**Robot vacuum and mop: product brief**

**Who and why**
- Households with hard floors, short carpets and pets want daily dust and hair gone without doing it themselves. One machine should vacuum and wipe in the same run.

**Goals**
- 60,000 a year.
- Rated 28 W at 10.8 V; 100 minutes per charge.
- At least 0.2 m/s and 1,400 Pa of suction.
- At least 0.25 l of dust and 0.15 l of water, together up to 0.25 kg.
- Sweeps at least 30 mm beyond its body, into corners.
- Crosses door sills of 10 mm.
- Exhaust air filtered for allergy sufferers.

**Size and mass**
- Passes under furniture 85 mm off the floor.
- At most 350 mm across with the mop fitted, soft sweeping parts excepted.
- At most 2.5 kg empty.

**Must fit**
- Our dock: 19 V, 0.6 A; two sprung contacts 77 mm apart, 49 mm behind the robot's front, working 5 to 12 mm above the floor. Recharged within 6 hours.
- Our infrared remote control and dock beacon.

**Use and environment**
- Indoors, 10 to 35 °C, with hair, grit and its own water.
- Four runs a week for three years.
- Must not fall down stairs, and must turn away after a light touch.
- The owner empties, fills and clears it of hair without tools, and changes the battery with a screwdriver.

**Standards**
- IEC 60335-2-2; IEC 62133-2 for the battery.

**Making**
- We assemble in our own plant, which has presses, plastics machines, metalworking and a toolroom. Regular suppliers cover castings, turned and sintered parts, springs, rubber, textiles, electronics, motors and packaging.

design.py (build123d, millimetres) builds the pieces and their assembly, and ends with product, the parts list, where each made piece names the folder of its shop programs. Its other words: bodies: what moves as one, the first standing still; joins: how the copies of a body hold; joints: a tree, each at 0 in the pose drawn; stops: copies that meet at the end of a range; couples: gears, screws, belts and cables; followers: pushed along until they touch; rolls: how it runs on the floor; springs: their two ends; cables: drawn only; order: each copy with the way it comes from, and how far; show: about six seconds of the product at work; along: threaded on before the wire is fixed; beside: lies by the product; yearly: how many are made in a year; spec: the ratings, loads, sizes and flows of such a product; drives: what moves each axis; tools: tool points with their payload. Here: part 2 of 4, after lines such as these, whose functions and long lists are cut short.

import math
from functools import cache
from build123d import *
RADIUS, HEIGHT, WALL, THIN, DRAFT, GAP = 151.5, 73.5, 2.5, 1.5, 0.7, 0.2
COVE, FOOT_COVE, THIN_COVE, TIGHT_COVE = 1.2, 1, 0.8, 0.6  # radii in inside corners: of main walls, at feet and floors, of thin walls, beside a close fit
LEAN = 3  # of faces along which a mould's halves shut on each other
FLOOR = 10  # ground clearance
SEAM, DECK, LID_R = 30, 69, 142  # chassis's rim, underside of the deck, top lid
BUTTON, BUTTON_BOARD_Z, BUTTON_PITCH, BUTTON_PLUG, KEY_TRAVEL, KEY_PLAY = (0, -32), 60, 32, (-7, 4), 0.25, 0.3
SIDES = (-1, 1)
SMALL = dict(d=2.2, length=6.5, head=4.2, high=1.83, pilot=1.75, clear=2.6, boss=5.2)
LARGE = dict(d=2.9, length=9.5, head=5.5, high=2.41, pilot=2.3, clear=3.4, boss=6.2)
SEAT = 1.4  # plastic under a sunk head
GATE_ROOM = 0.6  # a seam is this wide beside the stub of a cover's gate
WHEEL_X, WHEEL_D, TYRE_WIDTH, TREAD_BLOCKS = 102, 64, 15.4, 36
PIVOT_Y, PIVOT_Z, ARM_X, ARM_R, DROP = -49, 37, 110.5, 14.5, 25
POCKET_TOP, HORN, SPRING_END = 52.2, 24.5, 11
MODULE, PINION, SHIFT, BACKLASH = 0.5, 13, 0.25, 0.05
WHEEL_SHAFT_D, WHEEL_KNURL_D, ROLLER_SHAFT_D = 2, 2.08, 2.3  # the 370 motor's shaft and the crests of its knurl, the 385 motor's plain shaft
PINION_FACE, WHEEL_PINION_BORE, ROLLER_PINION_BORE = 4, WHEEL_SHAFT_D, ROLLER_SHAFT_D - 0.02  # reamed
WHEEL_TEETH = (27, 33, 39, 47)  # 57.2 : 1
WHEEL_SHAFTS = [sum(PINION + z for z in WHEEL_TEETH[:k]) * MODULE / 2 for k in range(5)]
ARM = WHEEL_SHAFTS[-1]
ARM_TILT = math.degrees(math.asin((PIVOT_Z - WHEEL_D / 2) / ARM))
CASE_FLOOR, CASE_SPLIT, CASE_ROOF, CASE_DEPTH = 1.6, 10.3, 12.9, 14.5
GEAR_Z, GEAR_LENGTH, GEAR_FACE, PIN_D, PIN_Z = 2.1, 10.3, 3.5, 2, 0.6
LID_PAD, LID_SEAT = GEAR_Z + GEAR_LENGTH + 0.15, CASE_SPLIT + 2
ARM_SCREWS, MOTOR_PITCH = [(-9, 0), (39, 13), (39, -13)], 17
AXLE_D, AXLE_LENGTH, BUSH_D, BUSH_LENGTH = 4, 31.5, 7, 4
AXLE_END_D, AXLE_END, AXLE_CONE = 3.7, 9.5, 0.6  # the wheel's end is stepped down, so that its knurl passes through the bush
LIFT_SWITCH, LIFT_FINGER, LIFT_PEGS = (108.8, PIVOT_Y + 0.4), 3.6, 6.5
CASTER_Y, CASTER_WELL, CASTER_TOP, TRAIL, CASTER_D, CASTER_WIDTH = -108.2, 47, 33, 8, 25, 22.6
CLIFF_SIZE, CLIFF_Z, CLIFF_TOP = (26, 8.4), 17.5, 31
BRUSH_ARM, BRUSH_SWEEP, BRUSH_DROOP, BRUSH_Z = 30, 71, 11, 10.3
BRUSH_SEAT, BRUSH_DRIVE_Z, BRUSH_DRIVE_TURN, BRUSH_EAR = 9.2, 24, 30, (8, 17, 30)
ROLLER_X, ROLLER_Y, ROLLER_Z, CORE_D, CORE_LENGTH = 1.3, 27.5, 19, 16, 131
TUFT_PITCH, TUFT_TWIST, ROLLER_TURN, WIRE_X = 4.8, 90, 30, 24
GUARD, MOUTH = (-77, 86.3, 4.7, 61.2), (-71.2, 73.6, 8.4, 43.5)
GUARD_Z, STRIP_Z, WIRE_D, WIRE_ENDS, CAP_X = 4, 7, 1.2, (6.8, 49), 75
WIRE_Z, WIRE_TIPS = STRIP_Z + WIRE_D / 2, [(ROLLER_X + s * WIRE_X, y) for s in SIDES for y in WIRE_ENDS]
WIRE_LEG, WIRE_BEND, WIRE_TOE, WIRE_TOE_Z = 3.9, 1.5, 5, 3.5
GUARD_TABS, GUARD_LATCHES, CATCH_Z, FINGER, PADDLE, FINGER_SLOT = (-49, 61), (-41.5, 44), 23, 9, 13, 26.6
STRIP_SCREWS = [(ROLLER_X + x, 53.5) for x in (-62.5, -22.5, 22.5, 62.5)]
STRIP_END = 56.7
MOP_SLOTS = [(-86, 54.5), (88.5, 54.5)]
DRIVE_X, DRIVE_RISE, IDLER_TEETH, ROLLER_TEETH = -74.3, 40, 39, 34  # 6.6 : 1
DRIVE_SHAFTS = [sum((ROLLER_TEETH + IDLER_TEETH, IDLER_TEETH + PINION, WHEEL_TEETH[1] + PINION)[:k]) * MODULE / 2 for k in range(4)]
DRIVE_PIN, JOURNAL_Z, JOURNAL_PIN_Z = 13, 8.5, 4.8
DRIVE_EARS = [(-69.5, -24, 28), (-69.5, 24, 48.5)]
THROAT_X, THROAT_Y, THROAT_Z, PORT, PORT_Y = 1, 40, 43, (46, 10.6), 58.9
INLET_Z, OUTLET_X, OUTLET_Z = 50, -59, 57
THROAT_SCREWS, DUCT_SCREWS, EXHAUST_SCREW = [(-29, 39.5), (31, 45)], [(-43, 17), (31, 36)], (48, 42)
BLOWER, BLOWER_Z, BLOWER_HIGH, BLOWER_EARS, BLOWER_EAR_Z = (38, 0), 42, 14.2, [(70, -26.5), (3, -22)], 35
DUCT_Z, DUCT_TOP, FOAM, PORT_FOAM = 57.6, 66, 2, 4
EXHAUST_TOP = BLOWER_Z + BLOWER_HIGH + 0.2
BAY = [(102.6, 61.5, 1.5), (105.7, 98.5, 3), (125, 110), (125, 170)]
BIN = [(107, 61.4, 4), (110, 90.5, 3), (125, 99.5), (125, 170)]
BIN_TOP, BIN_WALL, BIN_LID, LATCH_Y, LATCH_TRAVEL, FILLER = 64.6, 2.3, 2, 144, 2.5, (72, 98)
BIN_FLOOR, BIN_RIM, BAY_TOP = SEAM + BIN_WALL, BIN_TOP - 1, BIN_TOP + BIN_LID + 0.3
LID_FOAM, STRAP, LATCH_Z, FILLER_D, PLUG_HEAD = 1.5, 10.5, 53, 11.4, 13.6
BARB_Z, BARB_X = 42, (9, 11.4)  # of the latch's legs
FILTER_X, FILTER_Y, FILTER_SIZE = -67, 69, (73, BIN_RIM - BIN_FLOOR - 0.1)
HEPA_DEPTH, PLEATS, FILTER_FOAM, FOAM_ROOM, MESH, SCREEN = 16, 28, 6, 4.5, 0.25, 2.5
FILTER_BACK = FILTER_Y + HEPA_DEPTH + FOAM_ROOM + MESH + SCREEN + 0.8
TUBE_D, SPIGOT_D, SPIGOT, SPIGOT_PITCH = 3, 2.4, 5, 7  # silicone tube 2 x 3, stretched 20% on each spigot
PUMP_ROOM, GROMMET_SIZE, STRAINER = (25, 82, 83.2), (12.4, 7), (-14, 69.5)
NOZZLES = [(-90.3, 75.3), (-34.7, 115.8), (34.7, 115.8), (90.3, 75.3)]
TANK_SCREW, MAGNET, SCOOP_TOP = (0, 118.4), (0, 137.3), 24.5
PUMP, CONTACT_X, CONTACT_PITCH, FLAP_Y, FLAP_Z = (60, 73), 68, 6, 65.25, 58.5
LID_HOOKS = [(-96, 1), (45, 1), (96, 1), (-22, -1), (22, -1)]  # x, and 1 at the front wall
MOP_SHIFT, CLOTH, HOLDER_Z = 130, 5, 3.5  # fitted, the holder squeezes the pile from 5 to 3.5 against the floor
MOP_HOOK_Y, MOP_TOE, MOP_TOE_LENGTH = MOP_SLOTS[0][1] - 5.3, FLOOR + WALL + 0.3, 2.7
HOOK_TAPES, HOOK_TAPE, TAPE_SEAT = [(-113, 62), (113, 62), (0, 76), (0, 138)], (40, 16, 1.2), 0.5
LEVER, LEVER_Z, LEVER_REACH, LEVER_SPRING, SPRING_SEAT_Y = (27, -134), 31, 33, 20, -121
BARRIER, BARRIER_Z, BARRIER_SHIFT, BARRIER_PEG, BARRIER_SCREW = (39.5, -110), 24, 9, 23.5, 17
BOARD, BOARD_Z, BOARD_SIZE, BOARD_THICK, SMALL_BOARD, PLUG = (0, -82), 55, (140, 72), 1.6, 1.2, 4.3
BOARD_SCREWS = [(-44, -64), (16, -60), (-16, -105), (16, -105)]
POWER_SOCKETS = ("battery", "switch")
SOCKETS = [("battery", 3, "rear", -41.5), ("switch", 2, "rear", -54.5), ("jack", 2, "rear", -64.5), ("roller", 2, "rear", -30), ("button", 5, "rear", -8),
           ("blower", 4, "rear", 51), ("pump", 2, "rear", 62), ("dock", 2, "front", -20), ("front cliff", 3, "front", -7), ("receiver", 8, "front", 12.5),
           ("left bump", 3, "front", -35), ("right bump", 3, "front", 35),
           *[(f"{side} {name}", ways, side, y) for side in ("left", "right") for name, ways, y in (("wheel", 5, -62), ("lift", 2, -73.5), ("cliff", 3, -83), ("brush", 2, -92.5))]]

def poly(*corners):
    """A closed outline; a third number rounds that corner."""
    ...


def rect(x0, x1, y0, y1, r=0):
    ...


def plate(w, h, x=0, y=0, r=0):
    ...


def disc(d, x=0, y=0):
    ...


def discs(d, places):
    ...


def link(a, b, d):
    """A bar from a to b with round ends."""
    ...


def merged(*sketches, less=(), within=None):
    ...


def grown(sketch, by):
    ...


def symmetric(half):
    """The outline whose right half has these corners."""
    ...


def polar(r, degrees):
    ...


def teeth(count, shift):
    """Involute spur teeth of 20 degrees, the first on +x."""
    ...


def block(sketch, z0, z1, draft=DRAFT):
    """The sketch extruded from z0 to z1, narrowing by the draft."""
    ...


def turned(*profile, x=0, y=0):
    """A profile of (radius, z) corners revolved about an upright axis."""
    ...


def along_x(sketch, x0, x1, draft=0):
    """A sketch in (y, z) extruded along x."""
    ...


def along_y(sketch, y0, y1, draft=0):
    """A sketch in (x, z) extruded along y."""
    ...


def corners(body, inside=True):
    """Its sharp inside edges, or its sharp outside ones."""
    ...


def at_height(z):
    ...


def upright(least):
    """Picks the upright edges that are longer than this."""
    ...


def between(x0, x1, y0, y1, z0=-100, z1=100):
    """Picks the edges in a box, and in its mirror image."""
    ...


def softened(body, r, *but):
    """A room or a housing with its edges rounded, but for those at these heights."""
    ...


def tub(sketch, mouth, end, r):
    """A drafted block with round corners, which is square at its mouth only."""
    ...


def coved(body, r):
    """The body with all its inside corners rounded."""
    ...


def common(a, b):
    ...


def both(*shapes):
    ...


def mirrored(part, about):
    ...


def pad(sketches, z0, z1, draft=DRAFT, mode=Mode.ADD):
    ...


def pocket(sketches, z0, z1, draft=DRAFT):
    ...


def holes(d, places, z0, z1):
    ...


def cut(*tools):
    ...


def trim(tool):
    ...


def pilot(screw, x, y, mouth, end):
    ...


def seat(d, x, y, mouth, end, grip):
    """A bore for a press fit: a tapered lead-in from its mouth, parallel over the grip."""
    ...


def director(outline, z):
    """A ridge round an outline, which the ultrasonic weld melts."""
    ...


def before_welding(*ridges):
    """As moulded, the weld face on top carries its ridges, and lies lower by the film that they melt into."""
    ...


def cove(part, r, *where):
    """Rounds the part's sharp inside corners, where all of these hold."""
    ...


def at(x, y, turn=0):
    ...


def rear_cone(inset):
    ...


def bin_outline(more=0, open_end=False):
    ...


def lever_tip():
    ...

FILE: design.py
def make_bumper_lever():
    # The left one is the same, turned over
    elbow = (4, BARRIER[1] - LEVER[1] - 0.55)  # the flag swings evenly about the middle of the barrier's gap
    with BuildPart() as lever:
        outline = merged(disc(8.6), link((0, 0), lever_tip(), 2.6), disc(4, *lever_tip()), plate(6, 2.4, LEVER_SPRING, -0.7), link((0, 0), elbow, 2.2), link(elbow, (BARRIER[0] - LEVER[0] + 0.35, elbow[1]), 1.4))
        pad(outline, -3, 3, 0)
        add(along_y(disc(3.4, LEVER_SPRING), 0, 3.5, 3))
        holes(5, [(0, 0)], -3, 3)
    return lever.part


# Gears and their cases. x runs along the row of shafts, z outward from the motor's face

def make_gear(count):
    """A wheel and the next stage's pinion in one."""
    with BuildPart() as gear:
        pad(teeth(count, -SHIFT), 0, GEAR_FACE, 0)
        pad(teeth(PINION, SHIFT), GEAR_FACE, GEAR_LENGTH, 0)
        if count > 30:
            pocket(merged(disc(MODULE * count - 4.4), less=[disc(6)]), 0, 1.5, 2)
        holes(PIN_D + 0.12, [(0, 0)], 0, GEAR_LENGTH)
    return gear.part


def make_pinion(bore):
    with BuildPart() as pinion:
        pad(teeth(PINION, SHIFT), 0, PINION_FACE, 0)
        holes(bore, [(0, 0)], 0, PINION_FACE)  # pressed on the motor's shaft
    return pinion.part


def make_output_gear():
    with BuildPart() as gear:
        pad(teeth(WHEEL_TEETH[3], -SHIFT), 0, 5, 0)
        pocket(merged(disc(19), less=[disc(8.4)]), 5, 2.2, 2)
        pad(disc(8.4), 2, GEAR_LENGTH)
        cut(seat(AXLE_D - 0.08, 0, 0, GEAR_LENGTH, 0, 7))
    return gear.part


def make_idler():
    with BuildPart() as gear:
        pad(teeth(IDLER_TEETH, -SHIFT), 0, GEAR_FACE, 0)
        pocket(merged(disc(15), less=[disc(5.4)]), GEAR_FACE, 2, 2)
        pad(disc(5.4), 1, GEAR_LENGTH)
        holes(PIN_D + 0.12, [(0, 0)], 0, GEAR_LENGTH)
    return gear.part


def make_roller_gear():
    """A steel pin in it runs in the lid's bush, right under the teeth. The greased neck only steadies the socket."""
    top = GEAR_Z + GEAR_LENGTH
    with BuildPart() as gear:
        pad(teeth(ROLLER_TEETH, SHIFT), top - GEAR_FACE, top, 0)
        pad(disc(14.4), top - GEAR_FACE, JOURNAL_Z - 1.6)
        pad(disc(11.8), JOURNAL_Z - 1.6, GEAR_Z)
        pad(disc(10.6), 0, GEAR_Z, 0)
        pocket(disc(10.8), top, JOURNAL_Z)
        pocket(plate(6, 6, r=0.6), 0, 4.2)  # socket for the roller's square end
        cut(seat(AXLE_D - 0.08, 0, 0, JOURNAL_Z, JOURNAL_PIN_Z, 3.1))
        holes(2.4, [(0, 0)], 0, JOURNAL_Z)
    return gear.part


def case_body(outline, screws, rooms, webs=()):
    """The deep half of a gear case, with bosses for its lid's screws."""
    pad(merged(outline, *discs(6.6, screws)), CASE_SPLIT, 0)
    cut(tub(merged(grown(outline, -1.8), less=[*discs(4.8, screws), *webs]), CASE_SPLIT, CASE_FLOOR, THIN_COVE))
    pad(discs(4.2, rooms), 1, GEAR_Z - 0.1, 0)
    holes(PIN_D - 0.02, rooms, PIN_Z, GEAR_Z)
    cut(*[pilot(SMALL, *p, CASE_SPLIT, CASE_FLOOR) for p in screws])


def lid_body(outline, screws, rooms, lips):
    """The shallow half, with lips that lap into the other."""
    pad(merged(outline, *discs(6.6, screws)), CASE_SPLIT, CASE_DEPTH - 1.4)
    pad(grown(outline, -0.1), CASE_DEPTH - 1.4, CASE_DEPTH, 45)
    pocket(merged(grown(outline, -1.8), less=discs(5.6, screws)), CASE_SPLIT, CASE_ROOF, 0)
    pad(discs(4.2, rooms), LID_PAD, CASE_ROOF + 1, 0)
    pad(lips, CASE_ROOF + 0.2, CASE_SPLIT - 1.5)
    pocket(discs(4.6, screws), LID_SEAT, CASE_DEPTH + 1, -2)
    holes(SMALL["clear"], screws, CASE_SPLIT - 1, CASE_DEPTH)


ARM_PINS = [(s, 0) for s in WHEEL_SHAFTS[1:4]]


def lips_of(outline, *spans):
    return [merged(grown(outline, -1.9), less=[grown(outline, -3.1)], within=span) for span in spans]


@cache
def make_wheel_case(side=1):
    if side < 0:
        return mirrored(make_wheel_case(1), Plane.XZ)
    outline = link((0, 0), (ARM, 0), 2 * ARM_R)
    with BuildPart() as case:
        case_body(outline, ARM_SCREWS, ARM_PINS, [link(ARM_SCREWS[0], (-ARM_R, 0), 2.4)])
        # Sleeve that holds the motor and is the arm's inner journal; its root passes the chassis's saddle
        add(common(turned((0, 0.5), (16, 0.5), (16, 0), (14.25, 0, TIGHT_COVE), (14.05, -14.5), (0, -14.5)), block(outline, CASE_SPLIT, -15)))
        cut(softened(block(disc(24.5), 0, -14.5, -DRAFT), THIN_COVE, -14.5))
        holes(6.5, [(0, 0)], 0, CASE_FLOOR)
        holes(3.3, [(0, k * MOTOR_PITCH / 2) for k in SIDES], 0, CASE_FLOOR)
        # Seat of the axle's bush
        pad(disc(11, ARM), GEAR_Z - 0.1, -3.5)
        cove(case.part, THIN_COVE, at_height(0), between(ARM - 6, ARM + 6, -6, 6))
        cut(seat(BUSH_D - 0.06, ARM, 0, GEAR_Z - 0.1, GEAR_Z - 0.1 - BUSH_LENGTH, 3))
        holes(AXLE_D + 0.6, [(ARM, 0)], -4, 0)
        # Horn for the spring, upright when the robot stands
        pad(Rot(0, 0, ARM_TILT) * poly((-3, ARM_R - 1.2), (3, ARM_R - 1.2), (3, HORN + 3, 2), (-3, HORN + 3, 2)), CASE_SPLIT, CASE_SPLIT - 4)
        pocket(Rot(0, 0, ARM_TILT) * disc(2, 0.4, HORN), 0, CASE_SPLIT, 0)
        finger = poly((-LIFT_FINGER - 2.5, 12.7), (-LIFT_FINGER, 12.7), (-LIFT_FINGER, 21.8), (-LIFT_FINGER - 2.5, 21.8, 1.5))
        pad(Rot(0, 0, ARM_TILT + DROP) * finger, CASE_SPLIT, 0)
        cove(case.part, THIN_COVE, lambda edge: edge.length > 3 and (edge @ 0.5).Z > 3)
    return case.part


def make_wheel_lid():
    """It fits both arms."""
    outline = link((0, 0), (ARM, 0), 2 * ARM_R)
    with BuildPart() as lid:
        lid_body(outline, ARM_SCREWS, ARM_PINS, [rect(2, 32, y - 0.6, y + 0.6) for y in (ARM_R - 2.5, 2.5 - ARM_R)])
        pad([rect(2, 32, y - 0.8, y + 0.8) for y in (ARM_R - 2, 2 - ARM_R)], CASE_SPLIT, CASE_ROOF + 0.2, 0)
        pad(discs(4.6, ARM_PINS), CASE_DEPTH - 1, CASE_DEPTH + 1.1, 10)
        holes(PIN_D + 0.1, ARM_PINS, CASE_SPLIT, CASE_DEPTH + 0.2)
        pad(disc(6.1), CASE_DEPTH - 1, CASE_DEPTH + 4.2)  # trunnion
        pocket(disc(2.8), CASE_ROOF, CASE_DEPTH + 2.8)
        pad(disc(10.6, ARM), LID_PAD, CASE_ROOF + BUSH_LENGTH + 0.9)
        cut(seat(BUSH_D - 0.06, ARM, 0, LID_PAD, LID_PAD + BUSH_LENGTH, 3))
    return lid.part


def make_bush():
    with BuildPart() as bush:
        r, end = BUSH_D / 2, BUSH_LENGTH
        add(turned((0, 0), (r - 0.45, 0), (r - 0.15, 0.3), (r, 0.3), (r, end - 0.3), (r - 0.15, end - 0.3), (r - 0.45, end), (0, end)))
        holes(AXLE_D + 0.06, [(0, 0)], 0, BUSH_LENGTH)
    return bush.part


AXLE_PROFILE = [(0, 0), (AXLE_END_D / 2 - 0.4, 0), (AXLE_END_D / 2, 0.4), (AXLE_END_D / 2, AXLE_END), (AXLE_D / 2, AXLE_END + AXLE_CONE),
                (AXLE_D / 2, AXLE_LENGTH - 0.4), (AXLE_D / 2 - 0.4, AXLE_LENGTH), (0, AXLE_LENGTH)]


def make_axle():
    # Its straight knurls for wheel and gear, DIN 82 RAA 0.5, aren't drawn
    with BuildPart() as axle:
        add(turned(*AXLE_PROFILE))
    return axle.part


def make_wheel_hub():
    half, rim = TYRE_WIDTH / 2, WHEEL_D / 2 - 4.4
    with BuildPart() as hub:
        add(turned((0, -9), (rim - 3, -9), (rim, -half), (rim + 0.1, -2), (rim + 1, -2), (rim + 1, 2), (rim + 0.1, 2), (rim, half), (rim - 1.6, half), (rim - 1.8, -6), (rim - 3.6, -7.2), (4.6, -7.2), (4.4, 4.4), (0, 4.4)))
        with PolarLocations(15, 6) as spokes:
            places = spokes.locations
        pad([place * plate(23, 1.1) for place in places], -2, -7.5, -DRAFT)
        pocket(disc(5), 4.4, 1.3, 2)
        cut(seat(AXLE_END_D - 0.04, 0, 0, 1.4, -7, 7.6))
    return hub.part


def make_tyre():
    half, r = TYRE_WIDTH / 2, WHEEL_D / 2
    with BuildPart() as tyre:
        # Two staggered rows of blocks
        for way in SIDES:
            with BuildSketch(Plane.XY.offset(way * 1)):
                with PolarLocations(r - 1, TREAD_BLOCKS, 90 / TREAD_BLOCKS * way):
                    Rectangle(2.4, 3.7)
            extrude(amount=way * (half - 1))
        trim(turned((0, -half), (r - 0.6, -half), (r, 1.2 - half), (r, half - 1.2), (r - 0.6, half), (0, half)))
        pad(disc(WHEEL_D - 2.6), -half, half, 0)
        rim = r - 4.4
        cut(turned((0, -half), (rim, -half), (rim + 0.1, -2), (rim + 1, -2), (rim + 1, 2), (rim + 0.1, 2), (rim, half), (0, half)))
    return tyre.part


# Caster

def make_caster_fork():
    r, axle = CASTER_WELL / 2 - 0.8, CASTER_D / 2
    bowl = lambda i: turned((0, 7.5 + i), (r - 3 - i * 0.7, 7.5 + i, 6 - i), (r - i, 17), (r - i, 20 + i), (0, 20 + i))
    brow = lambda more: disc(47 + 2 * more, 0, TRAIL + 10)
    room = lambda more: merged(merged(plate(24 + 2 * more, 27 + 2 * more, 0, TRAIL), within=brow(more)), within=disc(2 * (r - 1.5 + more * 0.85)))
    with BuildSketch() as window:
        add(merged(merged(plate(34, 60), within=brow(0)), within=disc(40)))
        fillet(window.vertices(), 6)
    with BuildPart() as fork:
        pad(disc(2 * r + 6), 7, 7.5 + 1.8 - 0.02, 0)  # the bowl's floor, on which the roller's housing stands
        pad(grown(window.face(), 1.6), 7, 11.6)
        cove(fork.part, THIN_COVE)
        add(coved(tub(room(1.6), 7, CASTER_D + 2.6, THIN_COVE + 1.6).fuse(*both(tub(rect(11, 17.6, TRAIL - 3.2, TRAIL + 3.2), 7, axle + 3.4, THIN_COVE))), THIN_COVE))
        trim(bowl(0.9).fuse(block(disc(2 * r - 0.2), 17.5, 30, 0)))
        add(bowl(0).cut(bowl(1.8)))
        pad(disc(8.4), CASTER_D + 1, CASTER_TOP - 0.05)
        cove(fork.part, THIN_COVE, at_height(CASTER_D + 2.6))
        cut(tub(room(0), 7, CASTER_D + 1, THIN_COVE))
        pocket(window.face(), 7, 10)  # an oval recess round the roller
        pocket(rect(-12, 12, TRAIL, 30), 7, 16.5)
        # The pin snaps up past a throat into its seats
        cut(along_x(merged(disc(3.04, TRAIL, axle), poly((TRAIL - 1.8, 6), (TRAIL + 1.8, 6), (TRAIL + 1.3, axle - 1.2), (TRAIL + 1.3, axle), (TRAIL - 1.3, axle), (TRAIL - 1.3, axle - 1.2))), -16.2, 16.2))
        cut(seat(AXLE_D - 0.08, 0, 0, CASTER_TOP, CASTER_D, 6.5))
    return fork.part


def make_caster_roller():
    half, r = CASTER_WIDTH / 2, CASTER_D / 2
    with BuildPart() as roller:
        with BuildSketch(Plane.XZ):
            with BuildLine():
                ThreePointArc((r - 3.6, -half), (r, 0), (r - 3.6, half))
                Polyline((r - 3.6, half), (1.72, half), (1.58, 0), (1.72, -half), (r - 3.6, -half))
            make_face()
        revolve(axis=Axis.Z)
        for way in SIDES:
            pocket(merged(disc(2 * r - 8.6), less=[disc(6.2)]), way * half, way * 1)
    return roller.part


def make_caster_stem():
    # Its head bears on the socket; its knurled end is pressed into the fork
    with BuildPart() as stem:
        add(turned((0, -18), (1.6, -18), (AXLE_D / 2, -17.6), (AXLE_D / 2, 0), (3.5, 0), (3.5, 1.4, 0.4), (0, 1.4)))
    return stem.part


# Side brushes

def arm_places():
    return [Rot(0, 0, a) * Pos(0, 0, BRUSH_Z) * Rot(0, BRUSH_DROOP, 0) for a in (-90, 30, 150)]


def make_side_tuft(bent=True):
    # A bundle of bristles. It is straight as moulded in, and would end 4.6 below the floor, which bends it up
    root, tip = BRUSH_ARM + 0.3, BRUSH_SWEEP + 0.5
    lift = bent * (tip * math.tan(math.radians(BRUSH_DROOP)) - BRUSH_Z / math.cos(math.radians(BRUSH_DROOP)) + 1.22)
    free = [(root + s * (tip - root), lift * (3 * s ** 2 - s ** 3) / 2, 3.4 + 2.8 * s, 1.9 + 0.5 * s) for s in (0, 0.25, 0.5, 0.75, 1)]
    with BuildPart() as tuft:
        for x, z, w, h in [(BRUSH_ARM - 8, 0, 3, 1.8), *free]:
            with BuildSketch(Plane.YZ.offset(x)), Locations((0, z)):
                RectangleRounded(w, h, 0.8)
        loft(ruled=True)
    return tuft.part


def make_side_brush():
    z, r = BRUSH_Z - 9.5 * math.tan(math.radians(BRUSH_DROOP)), 9.5
    with BuildPart() as brush:
        add(turned((0, 5.4), (6.4, 5.4, 3), (r, z), (r - 0.2, 17), (0, 17)))
        add([place * along_x(symmetric([(1.6, -1.9), (2.5, 0), (1.6, 1.9)]), 7, BRUSH_ARM + 0.2) for place in arm_places()])
        cut(*[place * make_side_tuft(bent=False) for place in arm_places()])
        pocket(merged(disc(15.4), less=[disc(11.4)]), 17, 8.6, 1)
        pocket(plate(6.1, 6.1, r=0.6), 10.4, 17, -DRAFT)  # socket for the drive's square stub
        holes(5.6, [(0, 0)], 5, BRUSH_SEAT)
        holes(3.8, [(0, 0)], 5, 11)  # the head of the drive's stub snaps through
    return brush.part


def make_brush_felt():
    with BuildPart() as felt:
        pad(merged(disc(18), less=[disc(9)]), 0, 2, 0)
    return felt.part


# Roller: x along it, blades on y, tufts about z

TUFT_ROOT, TUFT_D, TUFT_LENGTH = 7, 2.5, 13
BLADE_R, BLADE_START, BLADE_TWIST = 17.5, -6, 24
BLADE_SECTION = [(7, 2.2), (8.6, 2.2), (10, 0.9), (BLADE_R, 0.6)]  # radius, half thickness


def chevron(x):
    """From 0 in the roller's middle to 1 at its ends: a V with a round point."""
    return (math.hypot(x / TUFT_PITCH, 2.5) - 2.5) / (math.hypot(13, 2.5) - 2.5)


def tuft_places():
    """Two V-shaped rows, with gaps for the guard's wires."""
    steps = [k for k in range(-13, 14) if abs(abs(k) * TUFT_PITCH - WIRE_X) > 3]
    twist = lambda k: TUFT_TWIST * (chevron(k * TUFT_PITCH) - 0.66)
    return [Pos(k * TUFT_PITCH, 0, 0) * Rot(twist(k) + row, 0, 0) for row in (0, 180) for k in steps]


@cache
def make_roller_core(drilled=True):
    if drilled:
        with BuildPart() as core:
            add(make_roller_core(drilled=False))
            cut(*[place * block(disc(TUFT_D), TUFT_ROOT, 14, 0) for place in tuft_places()])
        return core.part
    half = CORE_LENGTH / 2
    with BuildPart() as core:
        add(along_x(disc(CORE_D), -half, half))
        # A domed socket for each tuft, drawn along the mould's pull
        sockets = []
        for place in tuft_places():
            x, y, z = (place * Pos(0, 0, 8.3)).position
            way = math.copysign(1, z)
            sockets.append(turned((0, 0), (2.3, 0), (2.15, z + way * 2.1, 2), (0, z + way * 2.1), x=x, y=y))
        add(sockets)
        cut(*[along_x(disc(11.2), k * half, k, DRAFT) for k in SIDES])
    return core.part


def make_roller_tuft():
    # A bundle of bristles. Free, it reaches 1 mm past the floor and just clears the chamber; it is drawn as short as the floor bends it
    with BuildPart() as tuft:
        add(turned((0, TUFT_ROOT), (TUFT_D / 2 + 0.04, TUFT_ROOT), (TUFT_D / 2 + 0.04, 10.8), (2.35, ROLLER_Z - 0.15), (0, ROLLER_Z - 0.15)))
    return tuft.part


def blade_turn(x):
    return BLADE_START + BLADE_TWIST * chevron(x)


def make_roller_blade():
    """Two chevron blades that beat carpet, moulded onto the core in one shot. Their wide feet bond to it, and two bands tie them round it."""
    section = Plane.YZ * poly(*BLADE_SECTION, *[(r, -t) for r, t in reversed(BLADE_SECTION)])
    stations = sorted(s * x for s in SIDES for x in (3, 14, 38, CORE_LENGTH / 2 - 0.5))
    with BuildPart() as blade:
        for turn in (0, 180):
            loft([Pos(x, 0, 0) * Rot(turn + blade_turn(x), 0, 0) * section for x in stations], ruled=True)
        cut(*[along_x(merged(disc(40), less=[disc(20.6)]), s * WIRE_X - 1.6, s * WIRE_X + 1.6) for s in SIDES])  # gaps for the guard's wires
        add([along_x(disc(CORE_D + 2.6), s * WIRE_X - 1.4, s * WIRE_X + 1.4) for s in SIDES])
        cut(make_roller_core(drilled=False), along_x(disc(CORE_D - 1), -CORE_LENGTH, CORE_LENGTH))
    return blade.part


def roller_plug():
    """A flanged end, glued into the core. z runs outward from the core's end."""
    add(turned((0, -7), (5.46, -7), (5.55, 0), (6.4, 0), (6.4, 1.4), (7.6, 1.4), (7.6, 4), (0, 4)))


def make_roller_drive_end():
    shoulder = ROLLER_X - CORE_LENGTH / 2 - DRIVE_X - 0.2
    with BuildPart() as end:
        roller_plug()
        pad(disc(9), 4, shoulder)
        pad(plate(5.8, 5.8, r=0.8), shoulder, shoulder + 4.2)
        cut(turned((0, -7), (3.9, -7), (3.8, 2), (2.6, 2), (2.5, shoulder - 2), (1.2, shoulder - 2), (1.1, shoulder + 2.6), (0, shoulder + 2.6)))
    return end.part


def make_roller_idle_end():
    with BuildPart() as end:
        roller_plug()
        pocket(disc(7.8), -7, -5.4)
        cut(seat(AXLE_D - 0.04, 0, 0, 4, -4.1, 7))
    return end.part


def make_bearing_cap():
    with BuildPart() as cap:
        pad(plate(12, 12, r=2), 0, 6)
        cut(seat(BUSH_D - 0.09, 0, 0, 0, BUSH_LENGTH + 0.1, 3))
    return cap.part


def drive_shaft(k):
    return polar(DRIVE_SHAFTS[k], DRIVE_RISE)


DRIVE_PLACE = Plane((DRIVE_X, ROLLER_Y, ROLLER_Z), (0, -1, 0), (-1, 0, 0)).location
DRIVE_SCREWS = [tuple((Rot(0, 0, DRIVE_RISE) * Pos(*p)).position)[:2] for p in ((11, 11.8), (25, -12.6), (DRIVE_SHAFTS[3] + 11.5, 0))]


def drive_outline():
    far = DRIVE_SHAFTS[3]
    return Rot(0, 0, DRIVE_RISE) * poly((-11.6, -11.2, 10.4), (far + 14.5, -15, 13.4), (far + 14.5, 15, 13.4), (-11.6, 11.2, 10.4))


def floor_clearance():
    """The roller's gear dips through here into the chassis's trough."""
    pocket(rect(-20, 20, -20, FLOOR + WALL - ROLLER_Z), -10, 20, 0)


def drive_gusset(y, z):
    """The web from the drive case to its ear at this place."""
    u, v = ROLLER_Y - y, z - ROLLER_Z
    return poly((u - 4.5, v), (u + 4.5, v), (u + 4.5, v + 2), (38, 30), (36, 16)) if u > 20 else poly((u - 4.5, v), (u + 4.5, v), (14, 22), (26, 28), (u + 4.5, v + 2), (u - 4.5, v + 2))


def make_drive_case():
    with BuildPart() as case:
        for x, y, z in DRIVE_EARS:
            u, v, w = ROLLER_Y - y, z - ROLLER_Z, DRIVE_X - x
            pad(drive_gusset(y, z), 0, CASE_FLOOR, 0)
            pad(rect(u - 4.5, u + 4.5, v, v + 2), 0, w - 3.5)
            cut(along_y(merged(disc(LARGE["clear"], u, w), rect(u - 1.7, u + 1.7, w - 5, w)), v - 1, v + 3))
        case_body(drive_outline(), DRIVE_SCREWS, [drive_shaft(1), drive_shaft(2)])
        holes(10.8, [(0, 0)], 0, CASE_FLOOR)
        holes(10.1, [drive_shaft(3)], 0, CASE_FLOOR)
        holes(2.8, drive_motor_screws(), 0, CASE_FLOOR)
        floor_clearance()
    return case.part


def drive_motor_screws():
    x, y = drive_shaft(3)
    return [(x + dx, y + dy) for dx, dy in (polar(8, DRIVE_RISE + k * 90) for k in SIDES)]


def make_drive_lid():
    pins, outline = [drive_shaft(1), drive_shaft(2)], drive_outline()
    spans = [Rot(0, 0, DRIVE_RISE) * rect(30, 50, k * 6, k * 20) for k in SIDES]
    with BuildPart() as lid:
        lid_body(outline, DRIVE_SCREWS, pins, lips_of(outline, *spans))
        pad([merged(grown(outline, -1), less=[grown(outline, -2.5)], within=span) for span in spans], CASE_SPLIT, CASE_ROOF + 0.2, 0)
        holes(PIN_D + 0.1, pins, CASE_SPLIT, PIN_Z + DRIVE_PIN + 0.2)  # blind like the case's, so the pins are shut in
        pad(disc(10), CASE_ROOF + 0.2, JOURNAL_Z + 0.25)
        cut(seat(BUSH_D - 0.09, 0, 0, JOURNAL_Z + 0.25, CASE_ROOF, 3.3))
        floor_clearance()
    return lid.part


# Guard

def strip_section(top):
    return [(45, GUARD_Z), (53.3, GUARD_Z), (STRIP_END, 5.8), (STRIP_END, top)]


def guard_latch_taper(x, back, top):
    """A latch of the guard narrows upward, and the steel under its barb with it."""
    return block(rect(x - FINGER / 2, x + FINGER / 2, 56.5, back), GUARD_Z, top, LEAN)


def guard_paddles():
    return [plate(PADDLE, 1.1, x, 59.35) for x in GUARD_LATCHES]


def make_guard():
    x0, x1, y0, y1 = GUARD
    mouth = rect(*MOUTH)
    with BuildPart() as guard:
        add(common(along_x(poly((y0, FLOOR), (y0, 8.2), (13, GUARD_Z), (53.3, GUARD_Z), (y1, 8.2), (y1, FLOOR)), x0, x1), block(rect(*GUARD, 1.5), FLOOR, 0)))
        pocket([rect(x0 + 1.7, MOUTH[0] - 1.7, 15, 52), rect(MOUTH[1] + 1.7, x1 - 1.7, 15, 19.5), rect(MOUTH[1] + 1.7, x1 - 1.7, 35.5, 52)], FLOOR, GUARD_Z + 2)
        pocket(rect(MOUTH[1] + 1.7, x1 - 1.7, 21.3, 33.7), FLOOR, GUARD_Z + 2)
        pad([rect(x0 + 1.1, x0 + 4.5, 19, 39.5, 1), rect(x1 - 5.4, x1 - 2, 19, 39.5, 1)], GUARD_Z + 1, GUARD_Z - 0.5, 0)  # skids
        # Mouth, and the bed of scraper and strip
        pocket(mouth, STRIP_Z, FLOOR, -DRAFT)
        pocket([rect(*MOUTH[:3], STRIP_END + GAP), plate(6, 2 * GATE_ROOM, ROLLER_X, STRIP_END)], STRIP_Z, 0, -DRAFT)
        pocket(rect(*MOUTH[:2], 49.9, 51.3), STRIP_Z - 1, STRIP_Z + 0.9, 0)
        cut(along_x(disc(2 * (TUFT_ROOT + TUFT_LENGTH) + 0.4, ROLLER_Y, ROLLER_Z), MOUTH[0] + 0.1, MOUTH[1] - 0.1))
        # Front hooks, and rear latches with a window under each barb. Each latch rocks 3 degrees on two webs 8.8 long, at about 13 MPa
        top = FLOOR + WALL + 0.1
        finger = lambda profile, x, wide: common(along_x(profile, x - wide, x + wide), block(plate(wide, 200, x), GUARD_Z, 30))
        hook = poly((y0 + 1, 8.4), (1.3, 8.4), (1.2, top), (-1.8, top), (-1.8, top + 1.4), (2.8, top + 1.4), (2.9, FLOOR), (y0 + 1, FLOOR))
        add([finger(hook, x, 13.4) for x in GUARD_TABS])
        slots = [merged(plate(FINGER_SLOT, 3.2, x, 58.4, 0.8), less=[plate(FINGER - 0.8, 4, x, 60.75)]) for x in GUARD_LATCHES]
        pocket(slots, FLOOR, 0, -DRAFT)
        latch = poly((58.78, GUARD_Z), (60, GUARD_Z), (60.1, FLOOR), (59.85, CATCH_Z + 3), (58.8, CATCH_Z + 3), (57.6, CATCH_Z + 0.7), (57.6, CATCH_Z + 0.2), (58.55, CATCH_Z + 0.2))
        add([common(along_x(latch, x - FINGER, x + FINGER), guard_latch_taper(x, 62, 30)) for x in GUARD_LATCHES])
        pad(guard_paddles(), STRIP_Z, GUARD_Z)  # for the thumb
        pad([plate(1.2, 1.4, x, 60.45) for x in GUARD_LATCHES], FLOOR - 1, GUARD_Z + 0.5, 0)  # its rib is behind it, clear of the barb's steel
        # Ribs that trap the bearing cap, bosses of the strip's screws
        pad(plate(1.6, 10, CAP_X + 3, ROLLER_Y), GUARD_Z + 1, ROLLER_Z - 6.1)
        pad(plate(1.8, 9, CAP_X + 7.1, ROLLER_Y), GUARD_Z + 1, ROLLER_Z - 1)
        pad(discs(5.4, STRIP_SCREWS), FLOOR - 1, FLOOR + 3.6)
        cut(*[pilot(SMALL, *p, STRIP_Z, FLOOR + 2.7) for p in STRIP_SCREWS])
        # Grooves and holes for the wires
        for x in (ROLLER_X - WIRE_X, ROLLER_X + WIRE_X):
            pad(discs(3.6, [(x, y) for y in WIRE_ENDS]), FLOOR - 1.5, FLOOR, 0)
            pad(rect(x - 1.9, x + 1.9, y0 + 0.2, MOUTH[2] - 0.2, 0.5), FLOOR - 1, WIRE_Z - 1.4)  # it shields the wire's bend
            pocket(link((x, WIRE_ENDS[0]), (x, WIRE_ENDS[1]), WIRE_D + 0.1), 0, WIRE_Z + 0.65, 0)
            pocket([link((x, WIRE_ENDS[0]), (x, WIRE_ENDS[0] + 3), WIRE_D + 0.1), link((x, WIRE_ENDS[1]), (x, WIRE_ENDS[1] - 2), WIRE_D + 0.1)], 0, FLOOR, 0)
    return guard.part


def make_guard_wire(folded=True):
    """Its ends are bent up through the guard. The scraper's strip traps the rear one; the front one is folded over after fitting."""
    length = WIRE_ENDS[1] - WIRE_ENDS[0]
    toe = [(0, 0, WIRE_TOE_Z), (WIRE_TOE, 0, WIRE_TOE_Z)] if folded else [(0, 0, WIRE_TOE_Z + WIRE_TOE - (2 - math.pi / 2) * WIRE_BEND)]
    with BuildPart() as wire:
        with BuildLine() as path:
            FilletPolyline((0, length, WIRE_LEG), (0, length, 0), (0, 0, 0), *toe, radius=WIRE_BEND)
        with BuildSketch(Plane((0, length, WIRE_LEG))):
            Circle(WIRE_D / 2)
        sweep(path=path.line, is_frenet=False)
    return wire.part


SCRAPER = [(51.2, 7.8), (50, 7.8), (50, 7), (43.8, 7), (41, 0.9), (41.9, 0.5), (44.5, 6), (51.2, 6)]  # a bead keeps it in the guard
SCRAPER_LENGTH = MOUTH[1] - MOUTH[0] - 0.6


def make_scraper():
    with BuildPart() as scraper:
        add(along_x(poly(*SCRAPER), -SCRAPER_LENGTH / 2, SCRAPER_LENGTH / 2))
    return scraper.part


def make_clamp_strip():
    with BuildPart() as strip:
        add(along_x(poly(*strip_section(STRIP_Z), (51.4, STRIP_Z), (51.4, STRIP_Z - 0.85), (45, STRIP_Z - 0.85)), MOUTH[0] + 0.3, MOUTH[1] - 0.3))
        holes(4.8, STRIP_SCREWS, 0, STRIP_Z - SEAT)
        holes(SMALL["clear"], STRIP_SCREWS, 0, STRIP_Z)
        pocket([poly((x - 2.6, 47.5), (x + 2.6, 47.5), (x, 51)) for x in GUARD_LATCHES], GUARD_Z, GUARD_Z + 0.3, 0)  # they point to the latches
    return strip.part


# Air path

def port(x, z, more=0):
    return plate(PORT[0] + 2 * more, PORT[1] + 2 * more, x, z, 1 + more)


def throat_tunnel():
    tunnel = along_y(port(THROAT_X, INLET_Z), PORT_Y, THROAT_Y - 7.5, DRAFT)
    return tunnel.fillet(TIGHT_COVE, tunnel.edges().group_by(Axis.Y)[0])


def make_throat():
    front = THROAT_Y - 9
    with BuildPart() as throat:
        pad(rect(THROAT_X - 24.8, THROAT_X + 24.8, front, PORT_Y - 1, 1.5), THROAT_Z, INLET_Z + 6.8)
        for end in (INLET_Z - 8.5, INLET_Z + 8.5):
            pad(rect(THROAT_X - 26.4, THROAT_X + 26.4, PORT_Y - 2, PORT_Y + 1), THROAT_Z, end)
        pocket(rect(-40, 40, PORT_Y, PORT_Y + 2), 30, 60, 0)
        pad([link(p, (THROAT_X + math.copysign(22, p[0]), p[1]), 6.4) for p in THROAT_SCREWS], THROAT_Z, THROAT_Z + SEAT, 0)
        cut(throat_tunnel())
        pocket(plate(PORT[0] - 2.6, 13, THROAT_X, THROAT_Y), THROAT_Z, THROAT_Z + 3, 0)
        holes(SMALL["clear"], THROAT_SCREWS, THROAT_Z, THROAT_Z + SEAT)
    return throat.part


def make_port_gasket():
    """It pushes the container back against its latch, and stays squeezed by a quarter or more."""
    with BuildPart() as gasket:
        pad(merged(port(0, 0, PORT_FOAM), less=[port(0, 0)]), 0, PORT_FOAM, 0)
    return gasket.part


def make_blower_gasket():
    with BuildPart() as gasket:
        pad(merged(disc(35), less=[disc(27)]), 0, FOAM, 0)
    return gasket.part


def duct_outline():
    x, y = BLOWER
    return poly((OUTLET_X + 26.4, PORT_Y), (OUTLET_X - 26.4, PORT_Y), (OUTLET_X - 26.4, 45, 4), (x + 9, y - 25, 18), (x + 27, y + 11, 18), (OUTLET_X + 26.4, 49, 4))


def make_fan_duct(welded=True):
    box = rect(OUTLET_X - 26.4, OUTLET_X + 26.4, 50, PORT_Y)
    with BuildPart() as duct:
        pad(duct_outline(), DUCT_Z, DUCT_TOP)
        pad(box, DUCT_Z, OUTLET_Z - 8.6)
        pad([link(p, (p[0] + k * 4, p[1] + k * 11), 7.4) for p, k in zip(DUCT_SCREWS, (1, -1))], DUCT_Z, DUCT_Z + 2, 0)
        cove(duct.part, THIN_COVE, at_height(DUCT_Z), between(30, 90, 49, 51))
        cut(tub(grown(duct_outline(), -1.5), DUCT_TOP, DUCT_Z + 1.4, THIN_COVE), tub(grown(box, -1.7), DUCT_Z + 3, OUTLET_Z - 7.1, THIN_COVE))
        holes(27, [BLOWER], DUCT_Z, DUCT_Z + 2)
        holes(LARGE["clear"], DUCT_SCREWS, DUCT_Z, DUCT_Z + 2)
        cut(along_y(port(OUTLET_X, OUTLET_Z), PORT_Y + 1, PORT_Y - 2.5))
        if not welded:
            before_welding(director(grown(duct_outline(), -0.8), DUCT_TOP))
    return duct.part


def make_fan_duct_lid():
    with BuildPart() as lid:
        pad(grown(duct_outline(), -0.1), DUCT_TOP, DUCT_TOP + 1.4, 0)
        add(softened(block(grown(duct_outline(), -1.65), DUCT_TOP, DUCT_TOP - 1.2, 0), THIN_COVE, DUCT_TOP, DUCT_TOP - 1.2))
        pocket(grown(duct_outline(), -2.7), DUCT_TOP, DUCT_TOP - 1.2, 0)
    return lid.part


def exhaust_path(inset):
    """The duct flares toward the shell's vents, between two columns."""
    x, y, half = BLOWER[0] + 27, 48, 10.2
    return grown(poly((x - half, 15), (x + half, 15), (x + half, y - half, 16 - half), (118, y - half, 20), (160, 18), (160, 99), (120, y + half, 8), (x - half, y + half, 16 + half)), -inset)


def exhaust_span(more):
    """From the blower's outlet to the shell, and so much more at both ends."""
    return merged(rect(40, 170, BLOWER[1] + 27.1 - more, 110), rect(100, 170, 10, 110), within=disc(2 * (RADIUS - 3.2 + more)))


def exhaust_outline(inset, more=0):
    return merged(exhaust_path(inset), within=exhaust_span(more))

def make_exhaust_duct(welded=True):
    with BuildPart() as duct:
        pad(exhaust_outline(0), BLOWER_Z, EXHAUST_TOP)
        pad(link(EXHAUST_SCREW, (57, EXHAUST_SCREW[1] - 2), 6.4), BLOWER_Z, BLOWER_Z + SEAT, 0)
        cut(tub(exhaust_outline(THIN, 2), EXHAUST_TOP, BLOWER_Z + THIN, THIN_COVE))
        holes(SMALL["clear"], [EXHAUST_SCREW], BLOWER_Z, BLOWER_Z + SEAT)
        if not welded:
            before_welding(common(director(exhaust_path(0.85), EXHAUST_TOP), block(exhaust_span(-1), EXHAUST_TOP, DECK, 0)))
    return duct.part


def make_exhaust_lid():
    with BuildPart() as lid:
        pad(exhaust_outline(0.1, -0.15), EXHAUST_TOP, EXHAUST_TOP + 1.4, 0)
        pad(merged(exhaust_outline(THIN + 0.1, -2), less=[exhaust_outline(THIN + 1.2, -3.1)]), EXHAUST_TOP, EXHAUST_TOP - 1.2, 0)
    return lid.part


# Container: water below, dust above

def tank_outline(more=0):
    return merged(grown(symmetric(BAY), more - 0.1), within=disc(2 * (RADIUS - 0.2 + more)))


def tank_body(inset):
    """The tank's outside, or a skin so far inside it, with the finger recess at the rear."""
    scoop = common(block(grown(symmetric([(23, 121), (39, 157)]), inset), 5, SCOOP_TOP + inset, 2),
                   along_x(poly((120.5 - inset, 6), (130 - 0.6 * inset, SCOOP_TOP + inset, 5 + inset), (165, SCOOP_TOP + inset), (165, 6)), -60, 60))
    return common(block(tank_outline(-inset), SEAM, 5), rear_cone(inset)).cut(scoop)


def contact_notch():
    """Seat of the pump's contact plate in the tank's front wall."""
    return block(rect(CONTACT_X - 6.05, CONTACT_X + 6.05, BAY[0][1] - 0.1, 66), SEAM - 5, SEAM + 1, -LEAN)


def make_tank(welded=True):
    x0, x1, y1 = PUMP_ROOM
    with BuildPart() as tank:
        # Sockets
        pad(discs(9.6, NOZZLES), FLOOR, FLOOR + 4)
        pad(discs(7.4, NOZZLES), FLOOR, FLOOR + 7)
        pad(disc(9.2, *TANK_SCREW), FLOOR, SEAM)  # welded at its top, it keeps the water from the screw's hole
        pad(rect(-6.8, 6.8, 122.4, 130), FLOOR, 21.5)
        pad(disc(5.4, *MAGNET), SCOOP_TOP, SEAM - 0.7)
        pad([rect(k - 0.8, k + 0.8, 90, 112) for k in (-55, 55)], FLOOR, FLOOR + 11)  # baffles
        trim(tank_body(WALL - THIN))
        # The water lies round a dry room for the pump
        water = tank_body(WALL).cut(block(rect(x0, x1, 55, y1, 2), FLOOR, SEAM + 1)).solid()
        water = water.fillet(4, [edge for edge in water.edges().filter_by(at_height(FLOOR + WALL)) if edge.geom_type == GeomType.CIRCLE and edge.radius > 100])
        on_floor = lambda edge: edge.length > 6 and between(0, 110, 60, 102.5, 0, SEAM - 1)(edge)
        add(tank_body(0).cut(water.fillet(FOOT_COVE, [edge for edge in corners(water, inside=False) if on_floor(edge) or upright(12)(edge)])))
        cut(tub(rect(x0 + 1.7, x1 - 1.7, 64.2, y1 - 1.7, 1.2), SEAM, FLOOR + WALL, THIN_COVE))
        pocket(disc(5.9, *TANK_SCREW), SEAM, FLOOR + 1.9 + SEAT)
        if not welded:
            round_pump = common(director(rect(x0 + 1, x1 - 1, 50, y1 - 1, 1.5), SEAM), block(tank_outline(-WALL / 2), SEAM, SEAM + 1, 0))
            before_welding(director(tank_outline(-WALL / 2), SEAM), director(disc(7.3, *TANK_SCREW), SEAM), round_pump)
        pocket(plate(5, GROMMET_SIZE[0], x0 + 1, PUMP[1]), SEAM + 1, SEAM - GROMMET_SIZE[1])
        cut(contact_notch())
        # Nozzle seats, centre screw, slot and magnet for the mop holder
        holes(7.4, NOZZLES, FLOOR - 1, FLOOR + 1.2)
        holes(4.1, NOZZLES, FLOOR, FLOOR + 8)
        holes(4.6, [TANK_SCREW], FLOOR - 1, FLOOR + 1.9)
        holes(SMALL["clear"], [TANK_SCREW], FLOOR, FLOOR + 6)
        pocket(rect(-5, 5, 124.2, 128.2), FLOOR - 1, 19.8)
        pad(disc(11.8, *MAGNET), SCOOP_TOP + 0.5, SCOOP_TOP - 3.5)
        holes(9.2, [MAGNET], SCOOP_TOP - 4, SCOOP_TOP - 1.5)
        cut(pilot(SMALL, *MAGNET, SCOOP_TOP - 2, SEAM - 1.9))
    return tank.part


def hook_place(x, wall):
    """On the outside of the bin's front or rear wall, y pointing inward."""
    return at(x, BIN[0][1]) if wall > 0 else Rot(0, 0, -math.degrees(math.asin(x / RADIUS))) * at(0, RADIUS, 180)


def at_hooks(half, outer, inner):
    """A strip along the bin's wall at each hook, between two depths."""
    bands = [rect(x - half, x + half, *((50, 70) if wall > 0 else (130, 160))) for x, wall in LID_HOOKS]
    return [merged(band, less=[bin_outline(-inner)], within=bin_outline(-outer)) for band in bands]


def make_bin():
    floor = BIN_FLOOR
    with BuildPart() as bin_:
        pad(bin_outline(), BIN_RIM, SEAM)
        # The room for dust lies round the latch's shaft, the filler neck and pads behind the lid's straps
        shaft = lambda more: merged(rect(-12.3 - more, 12.3 + more, LATCH_Y - 4.5 - more, 160, more + THIN_COVE), within=disc(2 * RADIUS - 3.9 + more))
        islands = [block(outline, BIN_RIM, floor - 0.5, -DRAFT) for outline in (shaft(1.3), disc(17.6, *FILLER), *at_hooks(9.5, 1.5, BIN_WALL + 1.3))]
        cut(softened(block(bin_outline(-BIN_WALL), BIN_RIM, floor).cut(*islands), FOOT_COVE, BIN_RIM), tub(shaft(0), BIN_RIM, floor, TIGHT_COVE))
        # Guides and sill of the filters, saddles of the flap, the latch's spring pin
        side, lap = FILTER_SIZE[0] / 2 + 0.4, FILTER_SIZE[0] / 2 - 2.2
        guide = poly((side, 62.6), (side + 1.3, 62.6), (side + 1.3, FILTER_BACK + 1.3), (lap, FILTER_BACK + 1.3), (lap, FILTER_BACK), (side, FILTER_BACK), (side, FILTER_Y), (lap, FILTER_Y), (lap, 62.6))
        ribs = [merged(rect(-120, FILTER_X - x, y, y + 1.3), within=bin_outline(-1.2)) for x, y in ((lap, FILTER_Y - 1.3), (side, FILTER_Y + HEPA_DEPTH / 2), (lap, FILTER_BACK))]
        pad([Pos(FILTER_X, 0) * guide, *ribs, plate(1.3, 6, FILTER_X - side - 0.65, FILTER_BACK - 2.5)], BIN_RIM, floor - 0.5, -DRAFT)
        cove(bin_.part, THIN_COVE, between(27, 29.2, 63, FILTER_BACK + 2), lambda edge: edge.length > 10)
        pad(plate(2 * lap + 2, 1.4, FILTER_X, FILTER_Y - 0.45), floor - 0.5, floor + 2.5, 0)
        pad([rect(THROAT_X + k * 26, THROAT_X + k * 27.4, 62.6, FLAP_Y + 2.8) for k in SIDES], FLAP_Z + 2.4, floor - 0.5, -DRAFT)
        # The flap's trunnions snap past a throat into the saddles, which are slit to give
        throat = symmetric([(0.55, -6), (0.62, 0), (1.06, 0), (1.06, 1.2), (1.4, 2.5)])
        cut(along_x(Pos(FLAP_Y, FLAP_Z) * merged(disc(2.55), throat), THROAT_X - 28, THROAT_X + 28))
        pad(disc(3.6, 0, LATCH_Y), floor + 14, floor - 0.5, -DRAFT)
        pocket(disc(FILLER_D, *FILLER), BIN_RIM, SEAM - 1)
        # Lip that locates the tank for welding, notched for the tank's round corners; post for its screw
        pad(merged(tank_outline(-WALL - 0.15), less=[tank_outline(-WALL - 1.4), rect(PUMP_ROOM[0] - 2, PUMP_ROOM[1] + 2, 55, 70), *both(plate(1.2, 1.2, 100.1, 64.2))]), SEAM, SEAM - 1.5, 0)
        add(block(disc(5.2, *TANK_SCREW), FLOOR + 1.9 + SEAT, SEAM + 0.5, -DRAFT))
        cove(bin_.part, THIN_COVE, at_height(SEAM), between(0, 4, TANK_SCREW[1] - 4, TANK_SCREW[1] + 4))
        cut(pilot(SMALL, *TANK_SCREW, FLOOR, SEAM))
        # Ports, the latch's notch
        cut(along_y(port(THROAT_X, INLET_Z), 60, 64.5), along_y(port(OUTLET_X, OUTLET_Z), 60, 64.5))
        cut(along_y(rect(-9, 9, LATCH_Z - LATCH_TRAVEL, BIN_TOP), RADIUS - 2.9, 155))
        cut(*both(along_y(rect(BARB_X[0] - 0.3, BARB_X[1] + 0.3, BARB_Z - 3.3 - LATCH_TRAVEL, BARB_Z), RADIUS - 2.9, 155)))  # windows for the barbs that keep the latch in
        # Channels outside the seal for the lid's straps, each with a barb that has a ramp both ways
        pocket(at_hooks(5.4, -1, 1.55), BIN_TOP, BIN_TOP - STRAP - 3.5, 0)
        barb = poly((1.9, 3.6), (0.75, 0.9), (0.75, 0.4), (1.6, -0.2), (1.9, -0.2))
        add([hook_place(*hook) * Pos(0, 0, BIN_TOP - STRAP) * along_x(barb, -2, 2) for hook in LID_HOOKS])
    return bin_.part


def make_bin_lid():
    # A thumb in the latch's notch lifts it. Latch, spring, flap and filters stay in the bin without it
    with BuildPart() as lid:
        pad(bin_outline(), BIN_TOP, BIN_TOP + BIN_LID, 0)
        pad(at_hooks(5, 0.05, 1.45), BIN_TOP, BIN_TOP - STRAP - 2.5)
        pocket(at_hooks(2.5, -1, 2), BIN_TOP - STRAP, BIN_TOP - 1, 0)
        pad([rect(-24, 98, 69.3, 70.7), rect(-60, 60, 124.3, 125.7)], BIN_TOP, BIN_TOP - 3)  # ribs
        pocket([disc(PLUG_HEAD + 0.6, *FILLER), rect(-7.3, 7.3, LATCH_Y - 1.1, LATCH_Y + 2.35)], BIN_TOP - 1, BIN_TOP + 3, 0)  # the slot guides the latch's nose
        holes(10, [(FILLER[0], FILLER[1] + 8)], BIN_TOP + 1, BIN_TOP + 3)  # for a fingernail
    return lid.part


def make_lid_gasket():
    # It seals rim, filters, filler neck and the latch's shaft, squeezed by a third
    lands = [rect(-130, FILTER_X + FILTER_SIZE[0] / 2 + 2.2, 55, FILTER_BACK + 2.5), rect(-16, 16, LATCH_Y - 8, 160), link(FILLER, (125, FILLER[1]), 21), *at_hooks(9.5, 0, 5)]
    with BuildPart() as gasket:
        with BuildSketch():
            add(bin_outline(-0.3))
            add([merged(bin_outline(-3.4), less=lands), disc(PLUG_HEAD + 0.6, *FILLER), rect(-12.5, 12.5, LATCH_Y - 4.6, 160), *at_hooks(5.6, -1, 1.7)], mode=Mode.SUBTRACT)
        extrude(amount=LID_FOAM)
    return gasket.part


def make_flap():
    # It hangs shut over the inlet until the air lifts it
    with BuildPart() as flap:
        pad(rect(-25.5, 25.5, -15.8, 0), 0, 1.2, 0)
        add(along_x(disc(2.4), -27.3, 27.3))
    return flap.part


def latch_leg_taper(front, back, foot):
    """The latch's right leg narrows toward its barb, and the steel over the barb with it."""
    return block(rect(BARB_X[0] - 0.2, BARB_X[1] + 0.3, front, back), LATCH_Z, foot, LEAN)


def make_latch():
    # A thumb presses its ledge down and frees the container. Two barbed legs keep it and its spring in the bin
    front, back, foot = LATCH_Y - 4.1, LATCH_Y + 4.55, BARB_Z - 3
    with BuildPart() as latch:
        pad(rect(-11.9, 11.9, front, back, 0.2), LATCH_Z, BIN_TOP - 0.2)
        pad(merged(rect(-8.7, 8.7, LATCH_Y + 4, 160), within=disc(2 * RADIUS - 0.2)), LATCH_Z, LATCH_Z + 3)
        pocket(rect(-10.3, 10.3, LATCH_Y - 2.75, back - 1.35, 0.6), LATCH_Z, BIN_TOP - THIN)
        leg = poly((back - 1.35, LATCH_Z), (back, LATCH_Z), (back + 0.11, BARB_Z), (back + 1.25, BARB_Z), (back + 1.25, BARB_Z - 0.6), (back - 0.1, foot), (back - 1.1, foot))
        add(both(common(along_x(leg, 0, 15), latch_leg_taper(140, 160, foot))))
        pad(rect(-4, 4, front, LATCH_Y - 2.75), LATCH_Z, foot)  # a tail that keeps the barbs in their windows
        add(along_x(poly((LATCH_Y - 1, BIN_TOP - 1), (LATCH_Y + 2.2, BIN_TOP - 1), (LATCH_Y + 2.15, DECK - 0.4), (LATCH_Y + 1.5, DECK - 0.4), (LATCH_Y - 0.95, BIN_TOP + BIN_LID)), -7, 7))
    return latch.part


def make_nozzle():
    """Its wall is squeezed 13% in the tank's socket, and a bead keeps it there. An elbow's spigot stretches its top by 20%."""
    with BuildPart() as nozzle:
        add(turned((1, 0), (2.2, 0), (2.4, 0.5), (3.5, 0.5), (3.5, 1.2), (2.2, 1.2), (2.2, 7), (2.55, 7), (1.9, 10), (1.25, 10), (1, 9.4)))
    return nozzle.part


def make_fill_plug():
    # Its wall is squeezed 12%, and a pinhole lets air in as the pump draws
    r = FILLER_D / 2 + 0.25
    with BuildPart() as plug:
        add(turned((0.5, 3), (PLUG_HEAD / 2, 3), (PLUG_HEAD / 2, 0), (r, 0), (r, -4), (r - 0.7, -5), (r - 2, -5), (r - 2, 1), (0.5, 1)))
    return plug.part


def make_tube_grommet():
    # It keeps the pump's room dry: two flanges straddle the wall, and it is shut in its notch by the bin, squeezed 10% both ways
    w, h = GROMMET_SIZE
    with BuildPart() as grommet:
        pad(rect(-w / 2 - 1.6, w / 2 + 1.6, -h / 2 - 1.4, h / 2), 0, 1, 0)
        pad(plate(1.11 * w, 1.11 * h), 1, 2.65, 0)
        pad(rect(-w / 2 - 1.1, w / 2 + 1.1, -h / 2 - 0.8, h / 2), 2.65, 3.45, 0)
        holes(TUBE_D, [(k * SPIGOT_PITCH / 2, 0) for k in SIDES], 0, 3.45)
    return grommet.part


def make_filter_screen():
    # A grid that carries the mesh. The foam, squeezed by a quarter, wedges it and the HEPA filter between the bin's guides
    w, h = FILTER_SIZE
    with BuildPart() as screen:
        pad(plate(w, h), 0, SCREEN, 0)
        with GridLocations(13.8, 14.4, 5, 2) as grid:
            places = grid.locations
        pocket([place * plate(12.2, 12.8, r=1) for place in places], 0, SCREEN, 0)
    return screen.part


def make_foam(w, h, thick):
    with BuildPart() as foam:
        pad(plate(w, h, r=1), 0, thick, 0)
    return foam.part


def mop_outline(inset):
    r = 155 - inset
    return merged(poly((-140 + inset, 46.5 + inset, 5), (-88.6 - inset, 46.5 + inset, 3), (-88.6 - inset, 64 + inset, 2), (88.6 + inset, 64 + inset, 2), (88.6 + inset, 46.5 + inset, 3),
                       (140 - inset, 46.5 + inset, 5), (140 - inset, 170), (-140 + inset, 170)), within=disc(2 * r, 0, 2))


def mop_hook_taper(x, front, back, top):
    """A hook of the mop holder narrows upward, and the steel under its toe with it."""
    return block(rect(x - 1.7, x + 1.7, front, back), HOLDER_Z, top, LEAN)


def make_mop_holder():
    # Two hooks, a tongue and a steel washer hold it under the container
    top, y = HOLDER_Z + 2.4, MOP_HOOK_Y
    with BuildPart() as holder:
        pad(merged(mop_outline(3), *[rect(x - 1.8, x + 1.8, y, 70) for x, _ in MOP_SLOTS], rect(-93, -86, y, 70), rect(88.5, 93, y, 70)), HOLDER_Z, top, 0)
        pocket([plate(HOOK_TAPE[0] + 0.6, HOOK_TAPE[1] + 0.6, *place, 1) for place in HOOK_TAPES], HOLDER_Z, HOLDER_Z + TAPE_SEAT, 0)
        pad(merged(mop_outline(5), less=[mop_outline(6.4)]), top, FLOOR - 0.3)
        hook = poly((y, top), (y + 5, top), (y + 3, MOP_TOE + 1.6), (y - MOP_TOE_LENGTH + 0.05, MOP_TOE + 1.6), (y - MOP_TOE_LENGTH, MOP_TOE), (y - 0.1, MOP_TOE))
        add([common(along_x(hook, x - 2, x + 2), mop_hook_taper(x, y - 5, y + 10, 20)) for x, _ in MOP_SLOTS])
        pad(plate(9, 2.6, 0, 126.2), top, 18)
        pad(merged(disc(10, *MAGNET), less=[disc(6.6, *MAGNET)]), top, SCOOP_TOP - 4.5)
        holes(6, NOZZLES, HOLDER_Z, top)
    return holder.part


# Boards

def make_main_board():
    w, h = BOARD_SIZE
    with BuildPart() as board:
        pad(symmetric([(43, -h / 2), (w / 2, -h / 2 + 20), (w / 2, h / 2)]), 0, BOARD_THICK, 0)
        holes(2.7, [(x - BOARD[0], y - BOARD[1]) for x, y in BOARD_SCREWS], 0, BOARD_THICK)
        holes(3, [(x, h / 2 - 4.6) for name, _, _, x in SOCKETS if name in POWER_SOCKETS], 0, BOARD_THICK)  # for the pegs of the power sockets
    return board.part


def make_small_board(w, h, drilled=()):
    with BuildPart() as board:
        pad(plate(w, h, r=1), 0, SMALL_BOARD, 0)
        for d, x, y in drilled:
            holes(d, [(x, y)], 0, SMALL_BOARD)
    return board.part


SMALL_BOARDS = {
    "Button board": (40, 22, [(2.7, k * BUTTON_PITCH / 2, 0) for k in SIDES]),
    "Cliff board": (CLIFF_SIZE[0] - 0.5, CLIFF_SIZE[1] - 0.5, []),
    "Bump board": (13, 36, [(2.2, 0, BARRIER_PEG - BARRIER_SHIFT), (2.7, 0, BARRIER_SCREW - BARRIER_SHIFT)]),
    "Receiver board": (38, 16, []),
}


# Bought parts

def make_screw(size):
    r, head, length, high = size["d"] / 2, size["head"] / 2, size["length"], size["high"]
    with BuildPart() as screw:
        add(turned((0, -length), (0.2 * r, -length), (r, 1.6 * r - length), (r, 0), (head, 0), (head, 0.55 * high), (0.66 * head, high), (0, high)))
        pocket([plate(1.15 * head, 0.3 * head), plate(0.3 * head, 1.15 * head)], high, 0.4 * high, 0)
    return screw.part


def make_machine_screw(d, length, head, high):
    with BuildPart() as screw:
        add(turned((0, -length), (d / 2 - 0.3, -length), (d / 2, 0.3 - length), (d / 2, 0), (head / 2, 0), (head / 2, 0.45 * high), (0.29 * head, high), (0, high)))
    return screw.part


def make_pin(d, length):
    with BuildPart() as pin:
        pad(disc(d), 0, length, 0)
        chamfer(pin.edges().filter_by(GeomType.CIRCLE), d / 10)
    return pin.part


def make_ring(outside, bore, length):
    """A washer, a magnet, or a coil spring at its fitted length."""
    with BuildPart() as ring:
        pad(merged(disc(outside), less=[disc(bore)]), 0, length, 0)
    return ring.part


# 370 and 385 cans: diameter, length, shaft, pilot, screw pitch, thread
WHEEL_MOTOR, ROLLER_MOTOR = (24.4, 30.8, WHEEL_SHAFT_D, 6.4, MOTOR_PITCH, 3), (27.7, 38, ROLLER_SHAFT_D, 10, 16, 2.5)


def make_motor(d, length, shaft, pilot_d, pitch, thread):
    bore = shaft / 2 + 0.03
    with BuildPart() as motor:
        add(turned((bore, 1.6), (pilot_d / 2, 1.6), (pilot_d / 2, 0), (d / 2, 0, 0.8), (d / 2, -length), (3.2, -length), (3.2, -length - 1.5), (bore, -length - 1.5)))
        holes(thread, [(0, k * pitch / 2) for k in SIDES], 0, -4)
        pocket(disc(d - 2), -5, 3 - length, 0)
        pad([plate(0.5, 2, k * 9) for k in SIDES], -length, -length - 3.4, 0)  # terminals
    return motor.part


def make_rotor(d, length, shaft, *_, knurl=None):
    with BuildPart() as rotor:
        pad(disc(shaft), -length - 6.4, GEAR_Z + PINION_FACE, 0)
        if knurl:
            pad(disc(knurl), GEAR_Z, GEAR_Z + PINION_FACE - 0.8, 0)
        pad(disc(d - 8), -6, 8 - length, 0)
    return rotor.part
